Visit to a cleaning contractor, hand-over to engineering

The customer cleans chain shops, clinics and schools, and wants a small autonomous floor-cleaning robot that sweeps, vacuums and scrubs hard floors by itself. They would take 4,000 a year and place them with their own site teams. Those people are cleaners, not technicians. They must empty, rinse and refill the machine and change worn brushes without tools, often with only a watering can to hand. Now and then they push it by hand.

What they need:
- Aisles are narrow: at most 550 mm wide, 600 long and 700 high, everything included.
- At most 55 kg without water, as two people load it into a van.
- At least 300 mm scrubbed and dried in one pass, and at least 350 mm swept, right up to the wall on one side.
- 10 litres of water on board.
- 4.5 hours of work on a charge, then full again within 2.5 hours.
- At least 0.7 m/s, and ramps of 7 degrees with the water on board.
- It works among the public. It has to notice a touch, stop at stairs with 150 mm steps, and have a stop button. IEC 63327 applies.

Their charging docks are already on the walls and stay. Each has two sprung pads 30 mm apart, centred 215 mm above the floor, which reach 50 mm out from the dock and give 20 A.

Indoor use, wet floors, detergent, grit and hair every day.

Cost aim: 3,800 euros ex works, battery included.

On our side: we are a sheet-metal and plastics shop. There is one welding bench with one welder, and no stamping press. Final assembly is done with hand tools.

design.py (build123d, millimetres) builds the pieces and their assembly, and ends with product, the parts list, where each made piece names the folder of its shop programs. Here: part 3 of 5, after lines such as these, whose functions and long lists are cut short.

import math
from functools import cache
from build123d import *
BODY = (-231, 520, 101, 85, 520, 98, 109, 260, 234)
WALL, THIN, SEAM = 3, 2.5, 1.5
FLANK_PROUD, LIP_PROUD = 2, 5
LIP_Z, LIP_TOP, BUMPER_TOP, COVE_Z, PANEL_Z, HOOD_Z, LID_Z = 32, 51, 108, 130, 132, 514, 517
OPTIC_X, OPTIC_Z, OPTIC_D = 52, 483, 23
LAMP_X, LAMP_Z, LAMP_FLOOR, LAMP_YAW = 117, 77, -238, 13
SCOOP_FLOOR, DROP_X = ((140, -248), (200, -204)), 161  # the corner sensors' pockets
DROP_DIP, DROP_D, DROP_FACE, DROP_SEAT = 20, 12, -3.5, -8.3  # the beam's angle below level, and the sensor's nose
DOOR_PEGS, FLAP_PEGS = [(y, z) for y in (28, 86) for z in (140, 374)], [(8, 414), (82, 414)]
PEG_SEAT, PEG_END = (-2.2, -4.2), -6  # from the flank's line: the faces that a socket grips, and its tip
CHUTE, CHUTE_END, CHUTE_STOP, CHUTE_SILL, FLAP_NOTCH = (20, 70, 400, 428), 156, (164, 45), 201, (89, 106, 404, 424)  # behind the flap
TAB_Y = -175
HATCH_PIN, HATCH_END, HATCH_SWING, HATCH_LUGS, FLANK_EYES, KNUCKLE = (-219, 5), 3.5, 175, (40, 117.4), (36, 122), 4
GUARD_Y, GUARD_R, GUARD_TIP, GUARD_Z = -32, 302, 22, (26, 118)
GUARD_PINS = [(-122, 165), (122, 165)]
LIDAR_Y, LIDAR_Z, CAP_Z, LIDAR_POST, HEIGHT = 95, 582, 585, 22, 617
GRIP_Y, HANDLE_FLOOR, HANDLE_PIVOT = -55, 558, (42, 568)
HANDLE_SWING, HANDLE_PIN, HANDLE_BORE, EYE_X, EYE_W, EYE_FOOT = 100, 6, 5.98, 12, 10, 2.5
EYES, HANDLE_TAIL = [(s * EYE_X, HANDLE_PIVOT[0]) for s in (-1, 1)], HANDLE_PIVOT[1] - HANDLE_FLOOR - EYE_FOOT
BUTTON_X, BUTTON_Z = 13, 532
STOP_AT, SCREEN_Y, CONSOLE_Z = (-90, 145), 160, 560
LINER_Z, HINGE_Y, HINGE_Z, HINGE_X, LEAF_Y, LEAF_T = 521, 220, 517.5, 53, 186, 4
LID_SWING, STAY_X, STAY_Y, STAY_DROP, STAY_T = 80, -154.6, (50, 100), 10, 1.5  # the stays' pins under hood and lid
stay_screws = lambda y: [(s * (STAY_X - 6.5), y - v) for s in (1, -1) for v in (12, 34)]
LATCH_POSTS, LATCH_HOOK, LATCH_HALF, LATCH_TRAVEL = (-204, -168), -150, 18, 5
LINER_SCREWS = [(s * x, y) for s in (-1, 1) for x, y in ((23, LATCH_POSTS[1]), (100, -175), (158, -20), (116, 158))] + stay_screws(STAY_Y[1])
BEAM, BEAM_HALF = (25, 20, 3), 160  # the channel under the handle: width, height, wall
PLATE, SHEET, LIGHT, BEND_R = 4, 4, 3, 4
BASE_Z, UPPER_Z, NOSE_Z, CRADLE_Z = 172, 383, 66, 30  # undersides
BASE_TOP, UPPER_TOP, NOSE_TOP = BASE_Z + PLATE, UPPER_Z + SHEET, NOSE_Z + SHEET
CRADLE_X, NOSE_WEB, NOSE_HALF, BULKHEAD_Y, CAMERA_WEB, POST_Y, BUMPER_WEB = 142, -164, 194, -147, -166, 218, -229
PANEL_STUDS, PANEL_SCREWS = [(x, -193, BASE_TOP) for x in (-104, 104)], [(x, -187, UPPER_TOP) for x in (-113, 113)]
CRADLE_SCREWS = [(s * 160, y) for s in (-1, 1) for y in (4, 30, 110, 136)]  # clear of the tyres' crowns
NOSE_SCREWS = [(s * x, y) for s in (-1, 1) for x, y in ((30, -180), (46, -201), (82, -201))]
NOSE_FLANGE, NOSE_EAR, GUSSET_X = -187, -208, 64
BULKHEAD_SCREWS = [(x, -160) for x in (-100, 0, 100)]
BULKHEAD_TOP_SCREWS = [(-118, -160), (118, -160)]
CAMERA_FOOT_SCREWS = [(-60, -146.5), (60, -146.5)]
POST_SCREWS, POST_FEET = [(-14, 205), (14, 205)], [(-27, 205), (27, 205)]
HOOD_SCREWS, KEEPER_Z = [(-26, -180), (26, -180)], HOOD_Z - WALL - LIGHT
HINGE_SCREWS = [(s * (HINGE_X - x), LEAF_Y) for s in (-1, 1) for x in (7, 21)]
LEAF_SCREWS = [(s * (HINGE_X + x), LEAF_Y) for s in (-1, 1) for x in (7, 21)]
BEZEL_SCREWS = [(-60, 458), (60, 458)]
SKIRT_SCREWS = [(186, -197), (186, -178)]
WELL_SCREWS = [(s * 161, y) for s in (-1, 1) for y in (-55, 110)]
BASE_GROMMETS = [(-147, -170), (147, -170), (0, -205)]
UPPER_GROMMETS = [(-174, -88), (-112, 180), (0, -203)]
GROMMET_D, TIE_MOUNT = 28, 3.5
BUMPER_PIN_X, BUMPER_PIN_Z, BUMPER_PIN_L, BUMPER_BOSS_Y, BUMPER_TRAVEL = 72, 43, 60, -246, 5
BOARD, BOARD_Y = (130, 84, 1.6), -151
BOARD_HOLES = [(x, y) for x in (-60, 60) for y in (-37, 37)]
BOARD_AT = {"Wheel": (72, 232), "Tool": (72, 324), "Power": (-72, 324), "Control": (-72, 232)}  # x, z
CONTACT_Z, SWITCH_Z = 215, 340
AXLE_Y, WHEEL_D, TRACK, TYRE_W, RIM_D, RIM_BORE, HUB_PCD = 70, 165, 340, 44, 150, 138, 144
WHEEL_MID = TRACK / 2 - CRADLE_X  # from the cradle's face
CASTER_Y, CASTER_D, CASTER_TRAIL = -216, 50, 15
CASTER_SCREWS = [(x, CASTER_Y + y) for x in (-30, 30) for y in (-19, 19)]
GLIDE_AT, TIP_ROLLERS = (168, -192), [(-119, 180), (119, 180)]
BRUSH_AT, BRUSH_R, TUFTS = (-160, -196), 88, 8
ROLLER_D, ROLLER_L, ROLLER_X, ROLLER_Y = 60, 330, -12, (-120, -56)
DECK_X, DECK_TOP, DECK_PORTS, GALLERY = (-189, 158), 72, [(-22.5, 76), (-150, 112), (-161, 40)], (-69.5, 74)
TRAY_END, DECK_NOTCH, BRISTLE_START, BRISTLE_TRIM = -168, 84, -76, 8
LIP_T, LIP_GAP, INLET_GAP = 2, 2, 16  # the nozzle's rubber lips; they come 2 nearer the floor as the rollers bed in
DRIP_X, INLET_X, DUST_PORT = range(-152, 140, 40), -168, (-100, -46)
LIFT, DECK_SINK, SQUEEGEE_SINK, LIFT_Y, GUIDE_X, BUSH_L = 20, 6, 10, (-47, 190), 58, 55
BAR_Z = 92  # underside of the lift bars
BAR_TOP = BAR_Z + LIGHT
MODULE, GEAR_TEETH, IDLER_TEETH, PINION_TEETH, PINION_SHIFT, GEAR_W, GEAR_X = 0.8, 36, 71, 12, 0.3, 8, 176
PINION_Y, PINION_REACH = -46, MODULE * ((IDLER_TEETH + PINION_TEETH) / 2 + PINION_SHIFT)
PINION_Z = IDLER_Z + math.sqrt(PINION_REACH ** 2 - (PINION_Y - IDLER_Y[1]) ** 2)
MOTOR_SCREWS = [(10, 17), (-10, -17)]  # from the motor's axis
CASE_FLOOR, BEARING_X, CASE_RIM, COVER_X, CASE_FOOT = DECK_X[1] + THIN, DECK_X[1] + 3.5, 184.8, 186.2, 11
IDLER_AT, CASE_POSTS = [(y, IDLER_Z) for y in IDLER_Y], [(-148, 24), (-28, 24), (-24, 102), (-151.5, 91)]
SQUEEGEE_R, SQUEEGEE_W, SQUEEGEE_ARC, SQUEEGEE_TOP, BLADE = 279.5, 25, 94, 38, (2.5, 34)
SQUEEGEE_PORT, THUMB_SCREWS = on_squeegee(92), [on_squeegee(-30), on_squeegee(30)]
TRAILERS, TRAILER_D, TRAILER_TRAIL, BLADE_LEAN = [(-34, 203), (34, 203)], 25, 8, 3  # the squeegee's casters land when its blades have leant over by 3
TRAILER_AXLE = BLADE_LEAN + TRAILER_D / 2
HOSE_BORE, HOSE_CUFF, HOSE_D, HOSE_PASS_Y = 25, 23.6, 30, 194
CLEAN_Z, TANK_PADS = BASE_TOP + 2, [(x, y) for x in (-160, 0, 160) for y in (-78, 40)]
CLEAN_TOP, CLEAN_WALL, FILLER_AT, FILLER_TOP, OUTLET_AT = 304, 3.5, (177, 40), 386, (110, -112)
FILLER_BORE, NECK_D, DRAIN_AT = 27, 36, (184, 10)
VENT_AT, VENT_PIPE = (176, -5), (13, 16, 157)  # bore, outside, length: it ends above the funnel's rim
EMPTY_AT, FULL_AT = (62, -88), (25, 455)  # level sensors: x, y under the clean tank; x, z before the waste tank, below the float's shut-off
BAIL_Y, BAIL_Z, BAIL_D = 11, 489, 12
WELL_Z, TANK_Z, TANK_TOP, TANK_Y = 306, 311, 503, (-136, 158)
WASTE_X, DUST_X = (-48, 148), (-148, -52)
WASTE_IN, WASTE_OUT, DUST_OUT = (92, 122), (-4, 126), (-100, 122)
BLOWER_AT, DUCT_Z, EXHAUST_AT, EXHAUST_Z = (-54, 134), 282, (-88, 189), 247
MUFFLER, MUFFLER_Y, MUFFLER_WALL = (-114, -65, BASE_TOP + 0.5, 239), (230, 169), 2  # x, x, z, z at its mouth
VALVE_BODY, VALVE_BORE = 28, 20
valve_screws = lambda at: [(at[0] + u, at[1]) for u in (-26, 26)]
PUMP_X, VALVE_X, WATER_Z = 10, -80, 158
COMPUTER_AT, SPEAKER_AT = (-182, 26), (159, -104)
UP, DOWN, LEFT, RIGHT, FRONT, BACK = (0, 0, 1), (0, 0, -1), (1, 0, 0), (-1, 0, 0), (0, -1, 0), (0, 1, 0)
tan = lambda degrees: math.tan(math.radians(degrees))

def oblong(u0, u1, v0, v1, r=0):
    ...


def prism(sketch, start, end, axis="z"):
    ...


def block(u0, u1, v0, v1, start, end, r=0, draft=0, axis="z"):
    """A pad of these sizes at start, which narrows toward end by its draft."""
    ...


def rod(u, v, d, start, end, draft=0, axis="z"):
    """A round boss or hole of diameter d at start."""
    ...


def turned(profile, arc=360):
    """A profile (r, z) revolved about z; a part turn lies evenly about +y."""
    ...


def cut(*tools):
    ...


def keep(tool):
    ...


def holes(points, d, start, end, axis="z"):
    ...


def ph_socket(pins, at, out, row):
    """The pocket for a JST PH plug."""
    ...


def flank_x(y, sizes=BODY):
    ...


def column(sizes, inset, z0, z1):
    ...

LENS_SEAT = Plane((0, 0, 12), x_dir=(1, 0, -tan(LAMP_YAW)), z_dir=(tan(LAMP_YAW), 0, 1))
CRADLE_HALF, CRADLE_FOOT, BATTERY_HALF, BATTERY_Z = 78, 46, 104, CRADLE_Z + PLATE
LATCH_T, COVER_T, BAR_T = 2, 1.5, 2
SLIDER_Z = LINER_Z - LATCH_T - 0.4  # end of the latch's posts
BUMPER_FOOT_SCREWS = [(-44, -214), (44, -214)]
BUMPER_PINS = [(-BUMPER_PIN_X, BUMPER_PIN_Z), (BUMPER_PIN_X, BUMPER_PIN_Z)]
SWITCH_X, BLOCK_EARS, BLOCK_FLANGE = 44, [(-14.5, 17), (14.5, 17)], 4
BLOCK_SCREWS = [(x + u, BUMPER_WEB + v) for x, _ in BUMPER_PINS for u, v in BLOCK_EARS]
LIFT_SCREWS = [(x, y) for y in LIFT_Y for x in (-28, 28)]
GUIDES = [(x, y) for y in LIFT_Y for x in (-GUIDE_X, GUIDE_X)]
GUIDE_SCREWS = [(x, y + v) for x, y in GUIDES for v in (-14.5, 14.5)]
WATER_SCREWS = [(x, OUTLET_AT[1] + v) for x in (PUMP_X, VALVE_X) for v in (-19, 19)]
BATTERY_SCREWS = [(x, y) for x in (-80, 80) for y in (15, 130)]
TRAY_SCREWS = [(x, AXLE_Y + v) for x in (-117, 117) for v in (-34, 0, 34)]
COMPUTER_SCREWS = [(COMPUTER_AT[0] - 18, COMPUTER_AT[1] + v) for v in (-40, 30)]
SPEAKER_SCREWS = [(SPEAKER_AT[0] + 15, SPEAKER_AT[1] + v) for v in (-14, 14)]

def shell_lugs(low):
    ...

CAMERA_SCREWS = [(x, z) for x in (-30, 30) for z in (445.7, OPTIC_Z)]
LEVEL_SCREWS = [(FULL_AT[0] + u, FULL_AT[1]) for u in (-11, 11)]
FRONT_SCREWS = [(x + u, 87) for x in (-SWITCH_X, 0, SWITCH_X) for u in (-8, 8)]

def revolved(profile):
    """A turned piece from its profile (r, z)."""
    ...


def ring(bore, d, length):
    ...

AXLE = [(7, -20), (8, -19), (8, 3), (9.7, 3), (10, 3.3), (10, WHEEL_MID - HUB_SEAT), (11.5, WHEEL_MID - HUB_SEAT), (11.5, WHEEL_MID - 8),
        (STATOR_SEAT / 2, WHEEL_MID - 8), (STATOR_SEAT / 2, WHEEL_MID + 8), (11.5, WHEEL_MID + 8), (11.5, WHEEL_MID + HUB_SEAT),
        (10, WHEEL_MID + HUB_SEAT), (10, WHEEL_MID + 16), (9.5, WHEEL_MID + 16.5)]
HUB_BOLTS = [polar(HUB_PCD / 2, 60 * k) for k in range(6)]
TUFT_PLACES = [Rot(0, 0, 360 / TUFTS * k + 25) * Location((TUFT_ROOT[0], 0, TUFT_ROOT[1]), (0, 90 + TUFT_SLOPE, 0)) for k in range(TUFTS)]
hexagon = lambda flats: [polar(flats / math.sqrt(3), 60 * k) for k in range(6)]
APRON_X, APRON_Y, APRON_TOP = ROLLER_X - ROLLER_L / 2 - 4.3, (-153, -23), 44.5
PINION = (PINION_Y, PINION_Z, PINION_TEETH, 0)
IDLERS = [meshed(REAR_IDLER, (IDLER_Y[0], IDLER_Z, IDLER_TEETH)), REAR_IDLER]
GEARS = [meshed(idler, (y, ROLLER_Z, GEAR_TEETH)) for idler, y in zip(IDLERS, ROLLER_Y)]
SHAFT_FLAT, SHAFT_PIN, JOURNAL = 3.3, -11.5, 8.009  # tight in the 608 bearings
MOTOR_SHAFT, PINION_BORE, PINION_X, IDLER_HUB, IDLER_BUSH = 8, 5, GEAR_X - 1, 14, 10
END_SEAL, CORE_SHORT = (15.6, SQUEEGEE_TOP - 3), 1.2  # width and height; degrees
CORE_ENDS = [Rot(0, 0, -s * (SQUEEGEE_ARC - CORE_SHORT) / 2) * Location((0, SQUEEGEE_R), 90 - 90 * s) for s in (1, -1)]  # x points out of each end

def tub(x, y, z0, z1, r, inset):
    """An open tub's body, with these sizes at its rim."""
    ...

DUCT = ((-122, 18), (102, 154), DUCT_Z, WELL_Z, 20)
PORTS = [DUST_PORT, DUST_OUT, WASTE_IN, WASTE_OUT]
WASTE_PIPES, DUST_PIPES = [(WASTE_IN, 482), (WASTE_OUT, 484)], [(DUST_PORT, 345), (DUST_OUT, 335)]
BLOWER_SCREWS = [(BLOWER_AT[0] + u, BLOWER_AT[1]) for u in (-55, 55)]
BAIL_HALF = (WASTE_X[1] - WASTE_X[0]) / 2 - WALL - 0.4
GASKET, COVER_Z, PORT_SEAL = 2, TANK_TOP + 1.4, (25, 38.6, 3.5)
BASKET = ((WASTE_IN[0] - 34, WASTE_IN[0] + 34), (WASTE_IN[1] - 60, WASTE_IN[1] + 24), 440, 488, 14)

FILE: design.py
def make_basket():
    floor, seat = BASKET[2], HOSE_BORE + 2 * (WASTE_PIPES[0][1] - BASKET[2]) * tan(0.6) - 0.06
    with BuildPart() as part:
        add(tub(*BASKET, 0))
        cut(tub(*BASKET, 2))
        add(rod(*WASTE_IN, seat + 4, floor + 1, floor + 20, 0.6))
        cut(rod(*WASTE_IN, seat, floor, floor + 20, 0.6))
        cut(*[block(WASTE_IN[0] + u - 1.5, WASTE_IN[0] + u + 1.5, WASTE_IN[1] + v, WASTE_IN[1] + v + 14, floor, floor + 2) for u in range(-24, 25, 6)
              for v in (-50, -33)])
    return part.part


def make_air_duct():
    with BuildPart() as part:
        add([tub(*DUCT, 0), rod(*BLOWER_AT, PORT_SEAL[1], DUCT_Z, DUCT_Z + 5, -1)])  # with a flat seat for the blower's seal
        cut(tub(*DUCT, THIN))
        add([rod(*at, 8.5, DUCT_Z + 1, DUCT_Z + 13, 1) for at in BLOWER_SCREWS])
        holes(BLOWER_SCREWS, 3.3, DUCT_Z, DUCT_Z + 10.5)
        holes([BLOWER_AT], PORT_SEAL[0], DUCT_Z, DUCT_Z + THIN)
    return part.part


def muffler_body(inset):
    x0, x1, z0, z1 = MUFFLER
    return block(x0 + inset, x1 - inset, z0 + inset, z1 - inset, MUFFLER_Y[0], MUFFLER_Y[1] + inset, 4 - inset, 0.6, "y")


def make_muffler():
    """The blower's jet spends itself on its floor. Its mouth seals on the rear cover, whose grille lets the air out level, at 7 m/s."""
    roof = MUFFLER[3] - 2 * MUFFLER_WALL
    with BuildPart() as part:
        add([muffler_body(0), rod(*EXHAUST_AT, HOSE_D, roof, EXHAUST_Z, 1)])
        cut(muffler_body(MUFFLER_WALL), rod(*EXHAUST_AT, HOSE_BORE - 0.6, EXHAUST_Z, roof, 0.6))
        keep(column(BODY, WALL - FLANK_PROUD - 0.4, 0, 300))
    return part.part


# ---- Bought units. Their sockets: pins, mouth, way out and way of the row, in the unit's own frame.
SOCKETS = {"Lift": (6, (-21, -12, -24), RIGHT, UP), "Air valve": (2, (-38, -5, VALVE_BODY), UP, BACK), "Brush motor": (2, (70, 0, 24), LEFT, BACK),
           **dict.fromkeys(("Pump", "Valve"), (2, (-11, 13, WATER_Z - BASE_Z), BACK, LEFT)), "Lamp": (2, (0, 0, -9), DOWN, LEFT),
           "Bumper switch": (2, (7, 6, 12), BACK, LEFT), "Front sensor": (3, (0, 10, 6), BACK, LEFT), "Drop sensor": (3, (6.5, 0, DROP_SEAT - 2.8), LEFT, BACK),
           "Empty sensor": (3, (0, 0, 16), UP, BACK), "Full sensor": (3, (15, 0, 13), LEFT, UP)}


def make_blower():
    """A seat for the foam ring round its inlet; the volute ends in a spigot that points down."""
    out = Vector(EXHAUST_AT) - Vector(BLOWER_AT)
    volute, shoulder = Rot(0, 0, math.degrees(math.atan2(out.Y, out.X))), EXHAUST_Z + 1 - DUCT_Z
    with BuildPart() as part:
        add([turned([(0, 0), (48, 0, 3), (48, -34, 4), (30, -38), (30, -80, 3), (0, -80)]), block(-61, 61, -7, 7, -4, 0, 5),
             volute * block(20, out.length + 15, -15, 15, shoulder, -4, 14), rod(out.X, out.Y, HOSE_BORE, shoulder - 20, shoulder)])
        cut(rod(0, 0, 88, -26, -6), rod(0, 0, PORT_SEAL[0], -6, 0), rod(0, 0, 39, -THIN, 0),
            volute * block(20, out.length + 12, -12, 12, -25, -7, 11), rod(out.X, out.Y, HOSE_BORE - 3, shoulder - 20, -20))
        holes([(-55, 0), (55, 0)], 4.5, -4, 0)
    return part.part


def make_air_valve():
    with BuildPart() as part:
        add([block(-32, 32, -9, 9, 0, 8, 5), rod(0, 0, 34, 0, VALVE_BODY), block(-46, -10, -13, 13, 8, VALVE_BODY, 3), rod(0, 0, HOSE_BORE, 0, VALVE_BODY + 20)])
        holes([(0, 0)], VALVE_BORE, 0, 50)
        holes(valve_screws((0, 0)), 4, 0, 7.5)
        ph_socket(*SOCKETS["Air valve"])
    return part.part


def make_float_cage():
    with BuildPart() as part:
        add([block(-17, 17, -70, 17, 0, 19, 15), rod(0, 0, 30, -14, 0), rod(0, -52, 46, -66, 2)])
        cut(block(-13, 13, -66, 13, 3, 17, 12), rod(0, 0, HOSE_BORE, 0, -14, -0.6), rod(0, 0, 21, -1, 4), rod(0, -52, 24, -1, 4), rod(0, -52, 41, -63, 0))
        cut(block(-30, 30, -62, -42, -58, -6), block(-10, 10, -80, -26, -58, -6))
    return part.part


def make_float_ball():
    with BuildPart() as part:
        Sphere(19)
    return part.part


def make_dust_bag():
    with BuildPart() as part:
        add(block(-39, 39, -78, 128, 0, 160, 36))
        cut(block(-38, 38, -77, 127, 8, 159, 35), rod(0, 0, HOSE_BORE + 0.1, 0, 8))
    return part.part


def make_air_filter():
    return revolved([(12.2, 0), (27, 0), (27, 150), (0, 150), (0, 146), (12.2, 146)])


def make_battery():
    with BuildPart() as part:
        add(block(-BATTERY_HALF, BATTERY_HALF, -8, 164, 0, 132, 8))
        holes(BATTERY_SCREWS, 5, 0, 8)
    return part.part


TUBE_D, TUBE_GRIP = 4, 11  # water tube, and its depth in a push-in port


def make_water_unit(length):
    """Pump or valve: a body along x on a foot, with a push-in port at each end."""
    z = WATER_Z - BASE_Z
    with BuildPart() as part:
        add([block(-12, 12, -24, 24, -4, 0, 4), rod(0, z, 26, -length / 2, length / 2, axis="x"), rod(0, z, 9, -length / 2 - 6, length / 2 + 6, axis="x")])
        holes([(0, -19), (0, 19)], 4.5, -4, 0)
        ph_socket(*SOCKETS["Pump"])
        for side in (-1, 1):
            holes([(0, z)], TUBE_D + 0.2, side * (length / 2 + 6), side * (length / 2 + 6 - TUBE_GRIP), "x")
    return part.part


def make_water_filter():
    with BuildPart() as part:
        add([turned([(0, 18), (7, 18), (8, 5), (8, -2), (12, -2), (12, -30, 3), (0, -30)]), rod(0, WATER_Z - CLEAN_Z, 9, -18, 0, axis="x")])
        holes([(0, WATER_Z - CLEAN_Z)], TUBE_D + 0.2, -18, TUBE_GRIP - 18, "x")
    return part.part


def make_drain():
    z = WATER_Z + 2 - CLEAN_Z
    with BuildPart() as part:
        add([turned([(0, 6), (7.6, 6), (8, 5), (8, -2), (10, -2), (10, -5), (8, -5), (8, z - 7, 3), (0, z - 7)]), rod(0, z, 12, 0, 25, axis="x")])
        cut(rod(0, 0, 9, -8, 6), rod(0, z, 8, 12, 25, axis="x"))
    return part.part


def make_unit(width, depth, height, taps=(), r=2):
    """A cased sensor or module that stands on z = 0, with M3 holes in that face."""
    with BuildPart() as part:
        with BuildSketch():
            RectangleRounded(width, depth, r)
        extrude(amount=height)
        if taps:
            holes([(u, 0) for u in taps], 3, 0, 6.5)
    return part.part


def socketed(name, case):
    with BuildPart() as part:
        add(case)
        ph_socket(*SOCKETS[name])
    return part.part


def make_footed(box, foot, screws, at):
    with BuildPart() as part:
        add([block(*box, 3), block(*foot, 0, 3, 3)])
        holes([(x - at[0], y - at[1]) for x, y in screws], 4.5, 0, 3)
    return part.part


def make_computer():
    with BuildPart() as part:
        add(make_footed((-10, 16, -60, 60, 0, 66), (-24, 0, -48, 38), COMPUTER_SCREWS, COMPUTER_AT))
        add([block(16, 24, y - 1, y + 1, 6, 66) for y in range(-54, 55, 9)])
    return part.part


def make_speaker():
    with BuildPart() as part:
        add(make_footed((-3, 7, -22, 22, 0, 93), (0, 21, -21, 21), SPEAKER_SCREWS, SPEAKER_AT))
        cut(rod(0, 73, 36, 7, 3, 70, "x"))
    return part.part


def make_bumper_switch():
    with BuildPart() as part:
        add(make_unit(24, 12, 18, (-8, 8)))
        cut(rod(0, 0, 4.1, 16, 18), rod(0, 0, 5.1, 12 - BUMPER_TRAVEL, 16))
        ph_socket(*SOCKETS["Bumper switch"])
    return part.part


DROP_TILT = math.degrees(math.asin(math.sqrt(2) * math.sin(math.radians(DROP_DIP))))  # along the pane's diagonal: as far inward as downward
DROP_PANE = Plane(Rot(0, -DROP_TILT, 0) * Rot(0, 0, 45))


def make_drop_window():
    """A dark pane that passes infrared, bonded into the bumper's pocket. Its socket, along z, aims the sensor 20 degrees down and 15 outward:
    the two beams meet the floor 220 ahead of the caster, as far apart as the robot is wide."""
    with BuildPart() as part:
        add(rod(0, 0, DROP_D + 2.6, DROP_SEAT, 6, -1) - rod(0, 0, DROP_D + 0.2, DROP_SEAT, 6, 0.6))
        split(bisect_by=DROP_PANE, keep=Keep.BOTTOM)
        with BuildSketch(DROP_PANE):
            RectangleRounded(25, 25, 2)
        extrude(amount=1.4, dir=UP)
    return part.part


def make_drop_sensor():
    with BuildPart() as part:
        add([rod(0, 0, DROP_D, DROP_FACE, DROP_SEAT), block(-6.5, 6.5, -6.5, 6.5, DROP_SEAT, DROP_SEAT - 5.6, 2)])
        ph_socket(*SOCKETS["Drop sensor"])
    return part.part


def brow_glass(shape):
    with BuildPart() as part:
        add(shape)
        keep(prism([(-194, -20), (-194, 20), (-212.8, 20), (-198, -20)], -30, 30, "x"))
    return part.part


def make_optic():
    with BuildPart() as part:
        add(brow_glass(rod(0, 0, OPTIC_D, -215, -194, axis="y")))
        cut(rod(0, 0, 4, -215, -203, axis="y"))
    return part.part


def make_depth_window():
    with BuildPart() as part:
        add(brow_glass(block(-15, 15, -6, 12, -215, -194, 2, axis="y")))
        cut(block(-16, 16, 2.2, 3.8, -215, -205.5, axis="y"))
    return part.part


def make_lidar():
    with BuildPart() as part:
        add([block(-27, 27, -27, 27, -3, 0, 10), turned([(0, -26), (23, -26), (23, -3), (20, -3), (20, 28, 2), (0, 28)])])
        holes([(x, y) for x in (-LIDAR_POST, LIDAR_POST) for y in (-LIDAR_POST, LIDAR_POST)], 3.4, -3, 0)
    return part.part


def make_screen():
    with BuildPart() as part:
        add([block(-51, 51, -24, 24, 0, 4, 4.5), block(-41.5, 41.5, -16.5, 16.5, -12, 0, 3)])
    return part.part


def make_stop_button():
    return revolved([(0, 19), (15, 18, 3), (15, 10), (7, 8), (7, 5), (11, 5), (11, 0), (8, 0), (8, -12), (7, -12), (7, -22), (0, -22)])


def make_lid_button():
    with BuildPart() as part:
        add(block(-9.6, 9.6, -7, 7, 0.4, 1.8, 4.5))
        fillet(part.edges().group_by(Axis.Z)[-1], 0.8)
        add(block(-8.9, 8.9, -6.4, 6.4, -14, 0.4, 4))
        add([prism([(side * 6, catch), (side * 7, catch), (side * 6, catch - 6)], -3, 3, "x") for side, catch in ((-1, -3), (1, -3.8))])  # barbs
    return part.part


def make_eye():
    """A slit spring band: it opens by the pin's oversize, and grips with 2.5 Nm. Its foot is the raised handle's stop."""
    high, half = HANDLE_PIVOT[1] - HANDLE_FLOOR, EYE_W / 2
    with BuildPart() as part:
        add([rod(0, high, 11, -half, half, axis="x"), block(-half, half, -11, 11, 0, EYE_FOOT, 2), block(-half, half, -3, 3, 0, high - 3), rod(0, 0, 5, -12, 0)])
        holes([(0, high)], HANDLE_PIN - 0.05, -half, half, "x")
        cut(block(-half, half, 2, 6, high - 1.6, high - 0.8))
    return part.part


def make_torque_insert(inner):
    """Housing or shaft."""
    with BuildPart() as part:
        if inner:
            add([rod(0, 0, 8.06, 0.5, 27.5), rod(0, 0, 4, -20, 0.5)])
        else:
            add(rod(0, 0, 8.06, -27.5, -0.5))
            holes([(0, 0)], 4.04, -20, 0)
    return part.part


STAY_PIN, STAY_PIVOT = Vector(STAY_X, STAY_Y[0], HOOD_Z - WALL - STAY_DROP), Vector(STAY_X, STAY_Y[1], LINER_Z - STAY_DROP)
STAYS = [(1, "right", STAY_X + 1.2), (2, "left", -STAY_X - 1.2)]


def make_stay_bracket():
    """An angle with a headed stud at the origin."""
    with BuildPart() as part:
        add([block(-13, 0, -40, 7, STAY_DROP - STAY_T, STAY_DROP), prism([(-40, STAY_DROP), (-40, 5), (-4, -6, 6), (7, -6, 6), (7, STAY_DROP)], -STAY_T, 0, "x")])
        add([rod(0, 0, 5, 0, 2.4, axis="x"), rod(0, 0, 8, 2.4, 3.6, axis="x")])
        holes([(x - STAY_X, y) for x, y in stay_screws(0)[:2]], 4.5, 0, STAY_DROP)
    return part.part


def make_stay_bar():
    """Its slot ends where the lid is fully open."""
    hinge = Vector(STAY_X, HINGE_Y, HINGE_Z)
    reach = (hinge + (STAY_PIVOT - hinge).rotate(Axis.X, -LID_SWING) - STAY_PIN).length
    with BuildPart() as part:
        add(block(-6, reach + 8, -6, 6, -1, 1, 5.9))
        cut(rod(0, 0, 5.1, -1, 1), block(44, reach + 2.5, -2.6, 2.6, -1, 1, 2.5))
    return part.part


def make_tie_mount():
    with BuildPart() as part:
        add([block(-6.25, 6.25, -6.25, 6.25, 0, 1.2, 1), block(-3.5, 3.5, -2.5, 2.5, 0, TIE_MOUNT)])
        cut(block(-1.8, 1.8, -3, 3, 1.2, 2.6))
    return part.part


def make_peg_socket():
    """Its flange takes the peg's push, and its barb, which the peg holds open, the pull."""
    outer, inner = PEG_SEAT
    return revolved([(2.2, outer + 1), (5, outer + 1), (5, outer), (3.5, outer), (3.5, inner), (4.25, inner), (3.2, PEG_END), (1.8, PEG_END), (1.8, outer + 0.4)])


def make_grommet(t):
    r = GROMMET_D / 2
    return revolved([(r - 2, -1.5, 1), (r + 2, -1.5), (r + 2, 0), (r, 0), (r, t), (r + 2, t), (r + 2, t + 1.5), (r - 2, t + 1.5, 1)])


# ---- Standard parts
@cache
def make_screw(d, length):
    """ISO 7380."""
    with BuildPart() as part:
        add(turned([(0, -length), (0.38 * d, -length), (d / 2, 0.12 * d - length), (d / 2, 0), (0.95 * d, 0), (0.95 * d, 0.12 * d), (0.45 * d, 0.55 * d), (0, 0.55 * d)]))
        cut(prism(hexagon(0.62 * d), 0.2 * d, d))
    return part.part


@cache
def make_tapping_screw(d, length):
    with BuildPart() as part:
        add(turned([(0, -length), (0.1 * d, -length), (d / 2, 0.8 * d - length), (d / 2, 0), (0.95 * d, 0), (0.95 * d, 0.48 * d), (0.62 * d, 0.83 * d), (0, 0.83 * d)]))
        cut(prism(hexagon(0.62 * d), 0.4 * d, d))
    return part.part


def make_nut(d, flats, high):
    with BuildPart() as part:
        add(prism(hexagon(flats), 0, high))
        holes([(0, 0)], d, 0, high)
    return part.part


def make_clip(groove, d, t):
    with BuildPart() as part:
        add(ring(groove, d, t))
        cut(block(0, d, -0.43 * groove, 0.43 * groove, 0, t))
    return part.part


def make_stepped(*steps):
    """A round part from its steps (diameter, from, to)."""
    with BuildPart() as part:
        add([rod(0, 0, *step) for step in steps])
    return part.part


def make_insert(d=5):
    return revolved(oblong(d / 2, d / 2 + 0.5, -6, 0))


def make_main_switch():
    return revolved([(0, 12), (7, 12, 1), (7, 8), (10, 8), (10, 0), (8, 0), (8, -10), (7, -10), (7, -17), (0, -17)])


BUMPER_SPRING, LATCH_SPRING = (1, 10, BUMPER_WEB - BUMPER_BOSS_Y), (0.6, 6, 16)  # wire, outside, fitted length
SQUEEGEE_SPRING = (1, 13, BAR_Z - SQUEEGEE_TOP - LIGHT)


def spring(wire, outer, length):
    return ring(outer - 2 * wire, outer, length)


def make_bumper_spring():
    return spring(*BUMPER_SPRING)


def make_squeegee_spring():
    return spring(*SQUEEGEE_SPRING)


def make_latch_spring():
    return spring(*LATCH_SPRING)


def bare_board():
    with BuildPart() as part:
        with BuildSketch():
            Rectangle(*BOARD[:2])
            with Locations(BOARD_HOLES):
                Circle(1.6, mode=Mode.SUBTRACT)
        extrude(amount=BOARD[2])
    return part.part


def make_wheel_board():
    return bare_board()


def make_drive_board():
    return bare_board()


def make_power_board():
    return bare_board()


def make_control_board():
    return bare_board()


# ---- Where each copy stands. Pieces that aren't listed are drawn in place.
FLIP = Rot(180, 0, 0)
over = lambda points, z: [Pos(p[0], p[1], z) for p in points]
under = lambda points, z: [place * FLIP for place in over(points, z)]
ahead = lambda points, y: [Location((x, y, z), (90, 0, 0)) for x, z in points]
behind = lambda points, y: [Location((x, y, z), (-90, 0, 0)) for x, z in points]
along_x = lambda x, y, z: Pos(x, y, z) * Plane.YZ.location
geared = lambda wheels, x: [along_x(x, y, z) * Rot(0, 0, angle) for y, z, _, angle in wheels]
in_wheels = lambda *places: [Pos(s * CRADLE_X, AXLE_Y, WHEEL_D / 2) * Rot(0, 0, 90 - 90 * s) * Plane.YZ.location * p for s in (1, -1) for p in places]
WHEEL, COVERS = Pos(0, 0, WHEEL_MID), [Pos(0, 0, WHEEL_MID - TYRE_W / 2), Pos(0, 0, WHEEL_MID + TYRE_W / 2) * FLIP]
LAMPS = [ahead([(s * LAMP_X, LAMP_Z)], LAMP_FLOOR)[0] * Rot(0, 0, 90 - 90 * s) for s in (1, -1)]
SWITCHES = ahead([(SWITCH_X, 87), (-SWITCH_X, 87)], BUMPER_WEB)
SCOOP_WAY = (Vector(SCOOP_FLOOR[1]) - Vector(SCOOP_FLOOR[0])).normalized()
DROP_Y = SCOOP_FLOOR[0][1] + (DROP_X - SCOOP_FLOOR[0][0]) * SCOOP_WAY.Y / SCOOP_WAY.X
SCOOPS = {s: Plane((s * DROP_X, DROP_Y, LAMP_Z), x_dir=(SCOOP_WAY.X, s * SCOOP_WAY.Y, 0), z_dir=(s * SCOOP_WAY.Y, -SCOOP_WAY.X, 0)) for s in (1, -1)}
DROPS = [Plane(floor.location * Rot(0, 0, -90 - 45 * s) * Rot(0, DROP_TILT, 0)) for s, floor in SCOOPS.items()]
ROLLER_BEARINGS = [p for x in (BEARING_X, BEARING_X + 7, ROLLER_X - ROLLER_L / 2 - 10.5) for p in geared(GEARS, x)]
BOARD_SCREWS = [(x + u, z + v) for x, z in BOARD_AT.values() for u, v in BOARD_HOLES]
HINGES = [along_x(HINGE_X, HINGE_Y, HINGE_Z), along_x(-HINGE_X, HINGE_Y, HINGE_Z) * FLIP]
# Cable tie mounts: the copy that bears each, its place and facing, and the way and diameter of the bundle.
ties = lambda copy, z, normal, table: {name: (copy, (x, y, z), normal, along, d) for name, (x, y, along, d) in table.items()}

TIES = {
    **ties("Base plate-1", BASE_Z, DOWN, {"battery": (-156, -122, FRONT, 9.2), "left wheel": (128, 10, FRONT, 5.4), "left wheel front": (140, -110, FRONT, 5.4),
        "right wheel": (-128, 10, FRONT, 5.4), "crossing right": (-85, -150, LEFT, 5.4),
                                          "crossing left": (85, -150, LEFT, 5.4), "underside": (-120, -115, BACK, 6), "lift front": (-112, 10, BACK, 3.8),
                                          "lift rear": (-112, 135, BACK, 3.8), "lift": (-70, -78, LEFT, 4), "pump": (-28, -78, LEFT, 3)}),
    **ties("Upper frame-1", UPPER_Z, DOWN, {"dock rear": (-62, 172, RIGHT, 9.8), "dock side": (-159, 90, FRONT, 9.8), "dock middle": (-159, -16, FRONT, 9.8),
                                            "dock front": (-158, -122, FRONT, 9.8), "blower rear": (80, 172, LEFT, 5.2), "blower side": (158, 90, FRONT, 5.2),
                                            "blower front": (158, -122, FRONT, 5.2), "wet rear": (100, 190, LEFT, 2.6), "wet side": (192, 80, FRONT, 2.6),
                                            "wet front": (183, -70, FRONT, 2.6),
                                            "computer": (-102, -182, RIGHT, 4.2), "computer side": (-173, -124, BACK, 4.2), "lid front": (-70, -206, RIGHT, 4.2),
                                            "lid side": (-188, 25, BACK, 4.2)}),
    **ties("Upper frame-1", UPPER_TOP, UP, {"speaker left": (90, -176, RIGHT, 2), "speaker right": (-90, -176, RIGHT, 2), "lid foot": (-76, 180, LEFT, 7),
                                          "full": (50, -197, RIGHT, 2.4)}),
    **ties("Lid liner-1", LINER_Z + THIN, UP, {"liner": (0, 148, FRONT, 7), "liner middle": (0, -50, FRONT, 3), "liner front": (0, -130, FRONT, 3)}),
    **{name: ("Bulkhead-1", (x, BULKHEAD_Y, 240), FRONT, UP, d) for name, x, d in (("roller", 150, 5.2), ("battery rise", -150, 9.2))},
    **{name: ("Nose plate-1", (x, NOSE_WEB - SHEET, z), FRONT, along, d) for name, x, z, along,
       d in (("nose", 0, 126, DOWN, 6), ("nose 1", 20, 100, LEFT, 3.4), ("nose -1", -20, 100, RIGHT, 3.6))},
}
mounts = lambda copy, normal: [f"Tie mount-{k}" for k, tie in enumerate(TIES.values(), 1) if (tie[0], tie[2]) == (f"{copy}-1", normal)]
PLACES = {
    # Frame
    "Cradle": [Location((0, AXLE_Y), turn) for turn in (0, 180)],
    "Tray screw": under(TRAY_SCREWS, CRADLE_Z),
    "Cradle screw": under(CRADLE_SCREWS, BASE_Z - PLATE),
    "Nose gusset": [along_x(x - SHEET / 2, 0, 0) for x in (-GUSSET_X, GUSSET_X)],
    "Nose screw": over(NOSE_SCREWS, BASE_TOP),
    "Foot screw": over(BULKHEAD_SCREWS + POST_FEET, BASE_TOP + SHEET),
    "Frame screw": over(WELL_SCREWS + COMPUTER_SCREWS + SPEAKER_SCREWS, UPPER_TOP + WALL) + over(CAMERA_FOOT_SCREWS, UPPER_TOP + SHEET) + over(BULKHEAD_TOP_SCREWS,
        UPPER_TOP),
    "Post screw": over(POST_SCREWS, UPPER_TOP + SHEET),
    "Base grommet": over(BASE_GROMMETS, BASE_Z),
    "Upper grommet": over(UPPER_GROMMETS, UPPER_Z),
    # Drive wheels and caster
    "Axle": in_wheels(Location()),
    "Stator": in_wheels(WHEEL),
    "Magnet ring": in_wheels(WHEEL),
    "Rim": in_wheels(WHEEL),
    "Tyre": in_wheels(WHEEL),
    "Hub cover": in_wheels(*COVERS),
    "Wheel bearing outer": in_wheels(*[c * Pos(0, 0, 6) for c in COVERS]),
    "Wheel bearing inner": in_wheels(*[c * Pos(0, 0, 6) for c in COVERS]),
    "Shaft seal": in_wheels(COVERS[0]),
    "Hub cap": in_wheels(COVERS[1]),
    "Encoder ring": in_wheels(COVERS[1]),
    "Hub screw": in_wheels(*[c * p for c in COVERS for p in under(HUB_BOLTS, 0)]),
    "Axle washer": in_wheels(Location()),
    "Axle nut": in_wheels(Pos(0, 0, -PLATE - 14.8)),
    "Lead potting": in_wheels(Pos(0, 0, AXLE[0][1])),
    "Caster plate": [Pos(0, CASTER_Y)],
    "Caster fork": [Pos(0, CASTER_Y)],
    "Caster wheel": [along_x(0, CASTER_Y + CASTER_TRAIL, CASTER_D / 2)],
    "Caster screw": under(CASTER_SCREWS, NOSE_Z - 3),
    "Corner glide": over([GLIDE_AT], NOSE_Z),
    "Glide screw": over([GLIDE_AT], NOSE_TOP),
    "Tip roller": over(TIP_ROLLERS, CRADLE_Z),
    "Tip screw": over(TIP_ROLLERS, BATTERY_Z),
    # Bumper and nose
    "Sensor window": ahead([(0, LAMP_Z)], -263.5),
    "Reflector": LAMPS,
    "Lamp lens": [p * LENS_SEAT.location for p in LAMPS],
    "Lamp": LAMPS,
    "Bumper guide": [Pos(x, BUMPER_WEB, z) for x, z in BUMPER_PINS],
    "Block screw": under(BLOCK_SCREWS, NOSE_Z - BLOCK_FLANGE),
    "Bumper insert": behind(BUMPER_PINS, BUMPER_BOSS_Y),
    "Bumper pin": behind(BUMPER_PINS, BUMPER_BOSS_Y),
    "Bumper spring": behind(BUMPER_PINS, BUMPER_BOSS_Y),
    "Bumper switch": SWITCHES,
    "Switch plunger": SWITCHES,
    "Front sensor": ahead([(0, 87)], BUMPER_WEB),
    "Drop window": [aim.location for aim in DROPS],
    "Drop sensor": [Plane(aim.origin, x_dir=aim.z_dir.cross(Vector(way)), z_dir=aim.z_dir).location for aim, way in zip(DROPS, (UP, DOWN))],
    "Front screw": behind(FRONT_SCREWS, BUMPER_WEB + LIGHT),
    "Wing screw": over(BUMPER_FOOT_SCREWS + SKIRT_SCREWS, NOSE_TOP + LIGHT),
    # Side brush
    "Brush motor": over([BRUSH_AT], NOSE_TOP),
    "Brush shaft": over([BRUSH_AT], NOSE_TOP),
    "Brush screw": under([(BRUSH_AT[0] + u, BRUSH_AT[1]) for u in (-13, 13)], NOSE_Z),
    "Brush hub": [Pos(*BRUSH_AT)],
    "Brush magnet": over([BRUSH_AT], 19),
    "Tuft": [Pos(*BRUSH_AT) * p for p in TUFT_PLACES],
    # Roller deck
    "Air valve": over([DUST_PORT], DECK_TOP) + under([WASTE_IN], WELL_Z),
    "Valve screw": under(valve_screws(DUST_PORT), DECK_TOP - 3) + over(valve_screws(WASTE_IN), WELL_Z + THIN),
    "Gallery plug": [along_x(DECK_X[1] - 0.5, *GALLERY), along_x(DECK_X[0] + 0.5, *GALLERY) * FLIP],
    "Water inlet": over([(INLET_X, GALLERY[0])], 81),
    "Case screw": [along_x(CASE_FLOOR, *p) for p in DECK_PORTS],
    "Roller motor": [along_x(DECK_X[1], PINION_Y, PINION_Z)],
    "Roller rotor": [along_x(DECK_X[1], PINION_Y, PINION_Z)],
    "Motor screw": [along_x(CASE_FLOOR, PINION_Y + u, PINION_Z + v) for u, v in MOTOR_SCREWS],
    "Pinion": geared([PINION], PINION_X),
    "Idler": geared(IDLERS, GEAR_X),
    "Idler bush": geared(IDLERS, GEAR_X),
    "Idler pin": [along_x(CASE_FLOOR, *at) for at in IDLER_AT],
    "Roller seal": geared(GEARS, DECK_X[1]),
    "Roller gear": geared(GEARS, GEAR_X),
    "Drive shaft": geared(GEARS, BEARING_X),
    "Drive pin": [p * Location((-7, 0, SHAFT_PIN), (0, 90, 0)) for p in geared(GEARS, BEARING_X)],
    "Shaft clip": geared(GEARS, GEAR_X + GEAR_W + 0.05),
    "Roller bearing outer": ROLLER_BEARINGS,
    "Roller bearing inner": ROLLER_BEARINGS,
    "Gear cover": [along_x(COVER_X, 0, 0)],
    "Gear gasket": [along_x(COVER_X - GASKET, 0, 0)],
    "Deck seal": [along_x(TRAY_END - 11, 0, 0)],
    "Cover screw": [along_x(COVER_X + COVER_T, *p) for p in CASE_POSTS],
    "Cassette apron": [along_x(APRON_X - LIP_T, 0, 0)],
    "Front roller": geared(GEARS[:1], ROLLER_X),
    "Rear roller": geared(GEARS[1:], ROLLER_X),
    "Roller pin": geared(GEARS, ROLLER_X - ROLLER_L / 2),
    "Cassette latch": [along_x(DECK_X[0] - BAR_T, *DECK_PORTS[0])],
    "Latch washer": [along_x(DECK_X[0] - BAR_T - 0.5, *DECK_PORTS[0])],
    "Latch pivot": [along_x(DECK_X[0] - BAR_T - 0.5, *DECK_PORTS[0]) * FLIP],
    # Lifts
    "Lift": over([(0, y) for y in LIFT_Y], BASE_Z),
    "Lift rod": over([(0, y) for y in LIFT_Y], BAR_TOP),
    "Lift bar": over([(0, y) for y in LIFT_Y], BAR_Z),
    "Lift screw": under(LIFT_SCREWS + WATER_SCREWS, BASE_Z - 4),
    "Guide bush": over(GUIDES, BASE_Z),
    "Guide screw": under(GUIDE_SCREWS, BASE_Z - 6),
    "Guide rod": over(GUIDES[:2], DECK_TOP),
    "Squeegee rod": over(GUIDES[2:], SQUEEGEE_TOP + LIGHT),
    "Squeegee spring": over(GUIDES[2:], SQUEEGEE_TOP + LIGHT),
    "Rod clip": over(GUIDES, BAR_TOP),
    "Rod screw": under(GUIDES[:2], DECK_TOP - 3) + under(GUIDES[2:], SQUEEGEE_TOP) + under([(0, y) for y in LIFT_Y], BAR_Z),
    # Squeegee
    "Squeegee body": [Pos(0, GUARD_Y)],
    "Squeegee core": [Pos(0, GUARD_Y)],
    "Front blade": [Pos(0, GUARD_Y)],
    "Rear blade": [Pos(0, GUARD_Y)],
    "End seal": [Pos(0, GUARD_Y) * end * along_x(0.15, 0, END_SEAL[1] / 2) for end in CORE_ENDS],
    "Core insert": over(THUMB_SCREWS, SQUEEGEE_TOP - 3),
    "Thumb screw": over(THUMB_SCREWS, SQUEEGEE_TOP + LIGHT),
    "Squeegee caster stem": over(TRAILERS, SQUEEGEE_TOP),
    "Squeegee caster fork": over(TRAILERS, SQUEEGEE_TOP),
    "Squeegee caster wheel": [along_x(x, y + TRAILER_TRAIL, TRAILER_AXLE) for x, y in TRAILERS],
    "Stem screw": over(TRAILERS, SQUEEGEE_TOP + LIGHT),
    "Guard pin": over(GUARD_PINS, BASE_Z),
    "Guard screw": over(GUARD_PINS, BASE_TOP),
    # Water and air
    "Tank pad": over(TANK_PADS, BASE_TOP),
    "Drain": over([DRAIN_AT], CLEAN_Z),
    "Empty sensor": under([EMPTY_AT], CLEAN_Z),
    "Full sensor": behind([FULL_AT], CAMERA_WEB + SHEET),
    "Level screw": ahead(LEVEL_SCREWS, CAMERA_WEB),
    "Outlet grommet": over([OUTLET_AT, DRAIN_AT], CLEAN_Z) + under([VENT_AT], CLEAN_TOP),
    "Vent pipe": over([VENT_AT], CLEAN_TOP - 6),
    "Water filter": over([OUTLET_AT], CLEAN_Z),
    "Pump": over([(PUMP_X, OUTLET_AT[1])], BASE_Z),
    "Valve": over([(VALVE_X, OUTLET_AT[1])], BASE_Z),
    "Blower": over([BLOWER_AT], DUCT_Z),
    "Blower screw": under(BLOWER_SCREWS, DUCT_Z - 4),
    "Dust hose": over([DUST_PORT], DECK_TOP + VALVE_BODY + 1),
    "Port seal": over(PORTS, WELL_Z + THIN) + over([BLOWER_AT], DUCT_Z - THIN),
    "Tank handle": [along_x(sum(WASTE_X) / 2, BAIL_Y, BAIL_Z)],
    "Tank screw": [along_x(sum(WASTE_X) / 2, BAIL_Y, BAIL_Z) * turn * Pos(0, 0, BAIL_HALF + WALL + 0.2) for turn in (Location(), FLIP)],
    "Waste gasket": over([(sum(WASTE_X) / 2, sum(TANK_Y) / 2)], COVER_Z - GASKET),
    "Float cage": over([WASTE_OUT], WASTE_PIPES[1][1]),
    "Float ball": over([(WASTE_OUT[0], WASTE_OUT[1] - 52)], WASTE_PIPES[1][1] - 44),
    "Dust gasket": over([(sum(DUST_X) / 2, sum(TANK_Y) / 2)], COVER_Z - GASKET),
    "Dust bag": over([DUST_PORT], 323),
    "Air filter": over([DUST_OUT], 322),
    # Electrics
    "Battery": [Pos(0, 0, BATTERY_Z)],
    "Battery screw": under(BATTERY_SCREWS, CRADLE_Z),
    "Wheel board": ahead([BOARD_AT["Wheel"]], BOARD_Y),
    "Drive board": ahead([BOARD_AT["Tool"]], BOARD_Y),
    "Power board": ahead([BOARD_AT["Power"]], BOARD_Y),
    "Control board": ahead([BOARD_AT["Control"]], BOARD_Y),
    "Standoff": ahead(BOARD_SCREWS, BULKHEAD_Y + SHEET),
    "Board screw": ahead(BOARD_SCREWS, BOARD_Y - BOARD[2]),
    "Computer": over([COMPUTER_AT], UPPER_TOP),
    "Speaker": over([SPEAKER_AT], UPPER_TOP),
    "Stereo camera": ahead([(0, OPTIC_Z)], CAMERA_WEB),
    "Optic": [Pos(x, 0, OPTIC_Z) for x in (-OPTIC_X, OPTIC_X)],
    "Depth window": [Pos(0, 0, OPTIC_Z)],
    "Depth camera": ahead([(0, CAMERA_SCREWS[0][1])], CAMERA_WEB),
    "Camera screw": behind(CAMERA_SCREWS, CAMERA_WEB + SHEET),
    "Charge block": behind([(0, CONTACT_Z)], POST_Y + SHEET),
    "Charge contact": behind([(-15, CONTACT_Z), (15, CONTACT_Z)], POST_Y + SHEET + 14),
    "Charge screw": ahead([(-22, CONTACT_Z), (22, CONTACT_Z)], POST_Y),
    "Main switch": behind([(0, SWITCH_Z)], POST_Y + SHEET),
    "Switch nut": ahead([(0, SWITCH_Z)], POST_Y),
    "Tie mount": [Plane(at, x_dir=along, z_dir=normal).location for _, at, normal, along, _ in TIES.values()],
    # Shells
    "Peg socket": [along_x(flank_x(y), y, z) for y, z in DOOR_PEGS + FLAP_PEGS],
    "Chute screw": over([CHUTE_STOP], CHUTE[2] + 2.55),
    "Chute nut": [place * Rot(0, 0, 30) for place in under([CHUTE_STOP], CHUTE[2] + 0.48)],
    "Shell screw": [Pos(x, y, z + WALL) for x, y, z in shell_lugs(True) + shell_lugs(False) if z > BASE_Z and (x, y, z) not in PANEL_STUDS],
    "Panel stud": over(PANEL_STUDS, BASE_TOP),
    "Flank screw": [Pos(x, y, z) * FLIP for x, y, z in shell_lugs(True) if z < BASE_Z],
    "Pull tab": [along_x(209.5, TAB_Y, 41), along_x(-209.5, TAB_Y, 41) * FLIP],
    "Hatch magnet": [along_x(-NOSE_HALF - 3, -184, NOSE_Z + 2)],
    "Hatch pin": over([HATCH_PIN], FLANK_EYES[1] + KNUCKLE),
    "Hood plug": over(PANEL_SCREWS, HOOD_Z),
    "Hood screw": over(HOOD_SCREWS, HOOD_Z),
    "Bezel screw": behind(BEZEL_SCREWS, CAMERA_WEB + SHEET),
    # Lid
    "Lid pad": under([(sum(x) / 2, y) for x in (WASTE_X, DUST_X) for y in (-45, 70)], LINER_Z),
    "Lid insert": under(LINER_SCREWS + LEAF_SCREWS, LINER_Z + THIN),
    "Liner screw": under(LINER_SCREWS[:-4], LINER_Z) + under(LINER_SCREWS[-4:], LINER_Z - STAY_T),
    "Leaf screw": under(LEAF_SCREWS, LINER_Z - LEAF_T),
    "Hinge leaf": [Pos(s * (HINGE_X - 14), HINGE_Y, HINGE_Z) for s in (-1, 1)] + [Location((s * (HINGE_X + 14), HINGE_Y, HINGE_Z), (0, 180, 0)) for s in (-1, 1)],
    "Hinge screw": over(HINGE_SCREWS, HOOD_Z + LEAF_T),
    "Hinge housing": HINGES,
    "Hinge shaft": HINGES,
    "Right stay bracket": [Pos(STAY_PIN)],
    "Left stay bracket": [Pos(-STAY_X, STAY_PIN.Y, STAY_PIN.Z)],
    "Stay bar": [Plane((x, STAY_PIVOT.Y, STAY_PIVOT.Z), x_dir=STAY_PIN - STAY_PIVOT, z_dir=LEFT).location for _, _, x in STAYS],
    "Right stay stud": [Pos(STAY_PIVOT)],
    "Left stay stud": [Pos(-STAY_X, STAY_PIVOT.Y, STAY_PIVOT.Z)],
    "Stay screw": over(stay_screws(STAY_Y[0]), HOOD_Z),
    "Stay nut": under(stay_screws(STAY_Y[0]), HOOD_Z - WALL - STAY_T),
    "Latch spring": behind([(0, 514)], LATCH_HOOK + 2),
    "Slider washer": under([(0, y) for y in LATCH_POSTS], SLIDER_Z),
    "Slider screw": under([(0, y) for y in LATCH_POSTS], SLIDER_Z - 0.8),
    "Lidar": over([(0, LIDAR_Y)], LIDAR_Z - WALL),
    "Lidar foot": over([(0, LIDAR_Y)], LIDAR_Z),
    "Lidar cap": over([(0, LIDAR_Y)], CAP_Z),
    "Lidar screw": under([(x, LIDAR_Y + y) for x in (-LIDAR_POST, LIDAR_POST) for y in (-LIDAR_POST, LIDAR_POST)], LIDAR_Z - WALL - 3),
    "Screen": over([(0, SCREEN_Y)], CONSOLE_Z),
    "Stop button": over([STOP_AT], CONSOLE_Z),
    "Stop nut": over([STOP_AT], CONSOLE_Z - WALL - 3),
    "Lid button": ahead([(-BUTTON_X, BUTTON_Z), (BUTTON_X, BUTTON_Z)], -220),
    "Handle eye": over(EYES, HANDLE_FLOOR),
    "Handle beam": over([(0, HANDLE_PIVOT[0])], HANDLE_FLOOR - WALL),
    "Eye nut": over(EYES, HANDLE_FLOOR - WALL - BEAM[2] - 4.7),
    "Handle pin": [along_x(-22, *HANDLE_PIVOT)],
}


def copies(name, piece):
    return [place * piece for place in PLACES[name]]


def every(*names):
    """The copies of these pieces; a name with a number stands for itself."""
    return [copy for name in names for copy in ([name] if name[-1].isdigit() or name[0] == "@" else [f"{name}-{k + 1}" for k in range(len(PLACES.get(name, [0])))])]


def some(name, *numbers):
    return [f"{name}-{k}" for k in numbers]


# ---- Parts list. Machine screws and nuts that need a tool take a locking patch, glued round seats a retaining compound, gears grease, hub covers and the tank's handle a sealant
made = lambda folder, material, finish, **more: {"folder": folder, "material": material, "finish": finish, **more}
bought = lambda name, grams=None, finish=None, **more: {"bought": name, **({"grams": grams, "finish": finish} if grams else {}), **more}
thread = lambda d, pitch, start, end, male=False: {"male": male, "d": d, "pitch": pitch, "from": start, "to": end}
tapped = lambda xs, deep=6.5: [thread(3, 0.5, (x, 0, 0), (x, 0, deep)) for x in xs]
ROLLER_THREAD = [thread(6, 1, (0, 0, -ROLLER_L / 2), (0, 0, 13 - ROLLER_L / 2))]
STEEL, STAINLESS, ZINC, GREY, GLOSS, YELLOW = "mild steel S235", "stainless steel 304", "zinc steel", "#45464a plastic", "#141416 plastic", "#e8e010 plastic"
STRONG_STEEL = "structural steel S355"
HUB_MOTOR = "frameless outer-rotor brushless motor 24 V 120 W, 5.5 Nm, 12 Nm peak, 0.8 ohm, with Hall sensors and 1024-count encoder head"
ROLLER_MOTOR = "brushless motor 57 mm, 24 V 120 W, 2700 rpm, 0.42 Nm, 8 mm shaft with a 5 mm pinion seat, with Hall sensors"
BRUSH_MOTOR = "sealed right-angle gear motor 24 V 15 W, 30:1, 150 rpm, 0.5 Nm, 8 mm hexagon output"
LIFT_MOTOR = "captive lead-screw stepper actuator NEMA 17, 24 V 1 A, 250 N, 30 mm, self-locking, with end switches"
PLUNGER_SWITCH = "sealed sprung plunger switch 24 V 1 A, acts at 1 of 7 mm"
AIR_VALVE = "motorised air shut-off valve 24 V 4 W, 25 mm spigot, flange with O-ring"
CASTER, TRAILER = "twin-wheel swivel castor 50 mm, 40 kg", "swivel castor 25 mm, stainless, tapped M5, 10 kg"
CAMERA = "colour and depth camera with two projectors, 5 V 3 W"
CHARGE_BLOCK = "two-pole docking contact block 30 V 30 A with leads"
LID_STAY, STAY_STUD = "sliding lid stay 210, stainless, 500 N", "lid bracket with 5 mm clip-on stud, stainless, 500 N"
TORQUE_HINGE = "torque hinge insert 8 mm, knurled, 2.5 Nm"
PIECES = {
    # Frame
    "Base plate": made("base_plate", STRONG_STEEL, ZINC),
    "Upper frame": made("upper_frame", STEEL, ZINC),
    "Cradle": made("cradle", STEEL, ZINC),
    "Battery tray": made("battery_tray", STEEL, ZINC),
    "Nose plate": made("nose_plate", STEEL, ZINC),
    "Nose gusset": made("nose_gusset", STEEL, ZINC),
    "Bulkhead": made("bulkhead", STEEL, ZINC),
    "Rear post": made("rear_post", STEEL, ZINC),
    "Camera bracket": made("camera_bracket", STEEL, ZINC),
    "Hinge bracket": made("hinge_bracket", STEEL, ZINC),
    "Tray screw": bought("ISO7380 M5x10"),
    "Cradle screw": bought("ISO7380 M4x8"),
    "Nose screw": bought("ISO7380 M5x10"),
    "Foot screw": bought("ISO7380 M4x8"),
    "Frame screw": bought("ISO7380 M4x8"),
    "Post screw": bought("ISO7380 M4x12"),
    "Base grommet": bought("open grommet 28 x 4", 3, "black rubber", material="rubber EPDM"),
    "Upper grommet": bought("open grommet 28 x 4", 3, "black rubber", material="rubber EPDM"),
    # Drive wheels and caster
    "Axle": made("axle", "steel C45", "steel", threads=[thread(16, 1.5, (0, 0, AXLE[0][1]), (0, 0, -3), True)]),
    "Stator": bought(HUB_MOTOR, 1250, "copper"),
    "Magnet ring": bought(HUB_MOTOR, 300, "steel"),
    "Rim": made("rim", STEEL, ZINC),
    "Tyre": made("tyre", "TPU", "dark grey rubber"),
    "Hub cover": made("hub_cover", "aluminium A380", "aluminium"),
    "Wheel bearing outer": bought("BEARING 6804"),
    "Wheel bearing inner": bought("BEARING 6804"),
    "Shaft seal": bought("radial lip seal 20 x 28 x 4", 3, "black rubber", material="rubber NBR"),
    "Hub cap": bought("bore sealing cap 28 x 4", 4, "black rubber", material="rubber NBR"),
    "Encoder ring": bought("magnetic pole ring 56 x 39, 64 poles", 20, "black plastic"),
    "Hub screw": bought("ISO7380 M3x8"),
    "Axle washer": bought("ISO7089 M16"),
    "Axle nut": bought("hexagon nut ISO 8673 M16 x 1.5", 33, ZINC, threads=[thread(16, 1.5, (0, 0, 0), (0, 0, 14.8))]),
    "Lead potting": bought("polyurethane potting compound", 0.3, "black rubber", material="TPU"),
    "Caster plate": bought(CASTER, 110, ZINC),
    "Caster fork": bought(CASTER, 90, ZINC),
    "Caster wheel": bought(CASTER, 80, "dark grey plastic"),
    "Caster screw": bought("ISO7380 M4x8"),
    "Corner glide": bought("ball transfer unit on a stem, tapped M5", 60, GREY, threads=[thread(5, 0.8, (0, 0, 0), (0, 0, -9))]),
    "Glide screw": bought("ISO7380 M5x12"),
    "Tip roller": bought("ball transfer unit 20 x 14, tapped M5, stainless, 30 kg", 25, "steel", threads=[thread(5, 0.8, (0, 0, 0), (0, 0, -8))]),
    "Tip screw": bought("ISO7380 M5x10"),
    # Bumper and nose
    "Bumper": made("bumper", "PC-ABS", GREY),
    "Front cove": made("front_cove", "PC", GLOSS),
    "Sensor window": made("sensor_window", "acrylic", "#4a423c plastic"),
    "Reflector": made("reflector", "ABS", "chrome"),
    "Lamp lens": made("lamp_lens", "acrylic", "clear"),
    "Lamp": bought("LED lamp module 24 V 1 W", 5, "#f4e9b0 plastic"),
    "Bumper bracket": made("bumper_bracket", STEEL, ZINC),
    "Bumper guide": made("bumper_guide", "acetal (POM)", "black plastic"),
    "Block screw": bought("ISO7380 M5x10"),
    "Bumper insert": bought("INSERT M5x6"),
    "Bumper pin": bought("shoulder screw ISO 7379 6 x 60, M5, stainless", 17, "steel", threads=[thread(5, 0.8, (0, 0, 0), (0, 0, -9.5), True)]),
    "Bumper spring": made("bumper_spring", STAINLESS, "steel"),
    "Bumper switch": bought(PLUNGER_SWITCH, 9, "black plastic", threads=tapped((-8, 8))),
    "Switch plunger": bought(PLUNGER_SWITCH, 0.3, "white plastic"),
    "Front sensor": bought("time-of-flight obstacle sensor 5 V 0.5 W", 20, "black plastic", threads=tapped((-8, 8))),
    "Drop window": made("drop_window", "PC", "#1a1a1d plastic"),
    "Drop sensor": bought("single-beam time-of-flight cliff sensor 5 V 0.3 W, open collector, on while it sees floor within 420 mm", 3, "black plastic"),
    "Front screw": bought("ISO7380 M3x8"),
    "Wing screw": bought("ISO7380 M4x8"),
    # Side brush
    "Brush motor": bought(BRUSH_MOTOR, 260, "steel", threads=tapped((-13, 13), 6)),
    "Brush shaft": bought(BRUSH_MOTOR, 30, "steel"),
    "Brush screw": bought("ISO7380 M3x8"),
    "Brush hub": made("brush_hub", "PA6", YELLOW),
    "Brush magnet": bought("MAGNET 10x3"),
    "Tuft": bought("nylon bristle tuft 4 x 80", 1, "black plastic", material="PA6", flexible=True),
    # Roller deck
    "Deck": made("deck", "aluminium 6063-T6", "aluminium"),
    "Deck skirt": made("deck_skirt", "rubber EPDM", "black rubber"),
    "Deck seal": made("deck_seal", "foam", "black rubber"),
    "Air valve": bought(AIR_VALVE, 110, "black plastic", threads=[thread(4, 0.7, (*p, 0), (*p, 7.5)) for p in valve_screws((0, 0))]),
    "Valve screw": bought("ISO7380 M4x8"),
    "Gallery plug": bought("nylon grub screw M5 x 6", 0.1, "white plastic", material="PA6", threads=[thread(5, 0.8, (0, 0, 0), (0, 0, -6), True)]),
    "Water inlet": bought("all-plastic push-in fitting M5, 4 mm tube", 1.5, "white plastic", threads=[thread(5, 0.8, (0, 0, 0), (0, 0, -4), True)]),
    "Gear case": made("gear_case", "PA6-GF30", "black plastic"),
    "Case screw": bought("ISO7380 M4x10"),
    "Roller motor": bought(ROLLER_MOTOR, 720, "black paint", threads=[thread(4, 0.7, (*p, 0), (*p, -8)) for p in MOTOR_SCREWS]),
    "Roller rotor": bought(ROLLER_MOTOR, 280, "steel"),
    "Motor screw": bought("ISO7380 M4x8"),
    "Pinion": made("pinion", "case-hardening steel 16MnCr5", "steel"),
    "Idler": made("idler", "sintered steel", "steel"),
    "Idler bush": bought("PTFE-lined bronze bush ISO 3547 8 x 10 x 10", 2, "bronze", material="phosphor bronze"),
    "Idler pin": made("idler_pin", "stainless steel 420", "steel"),
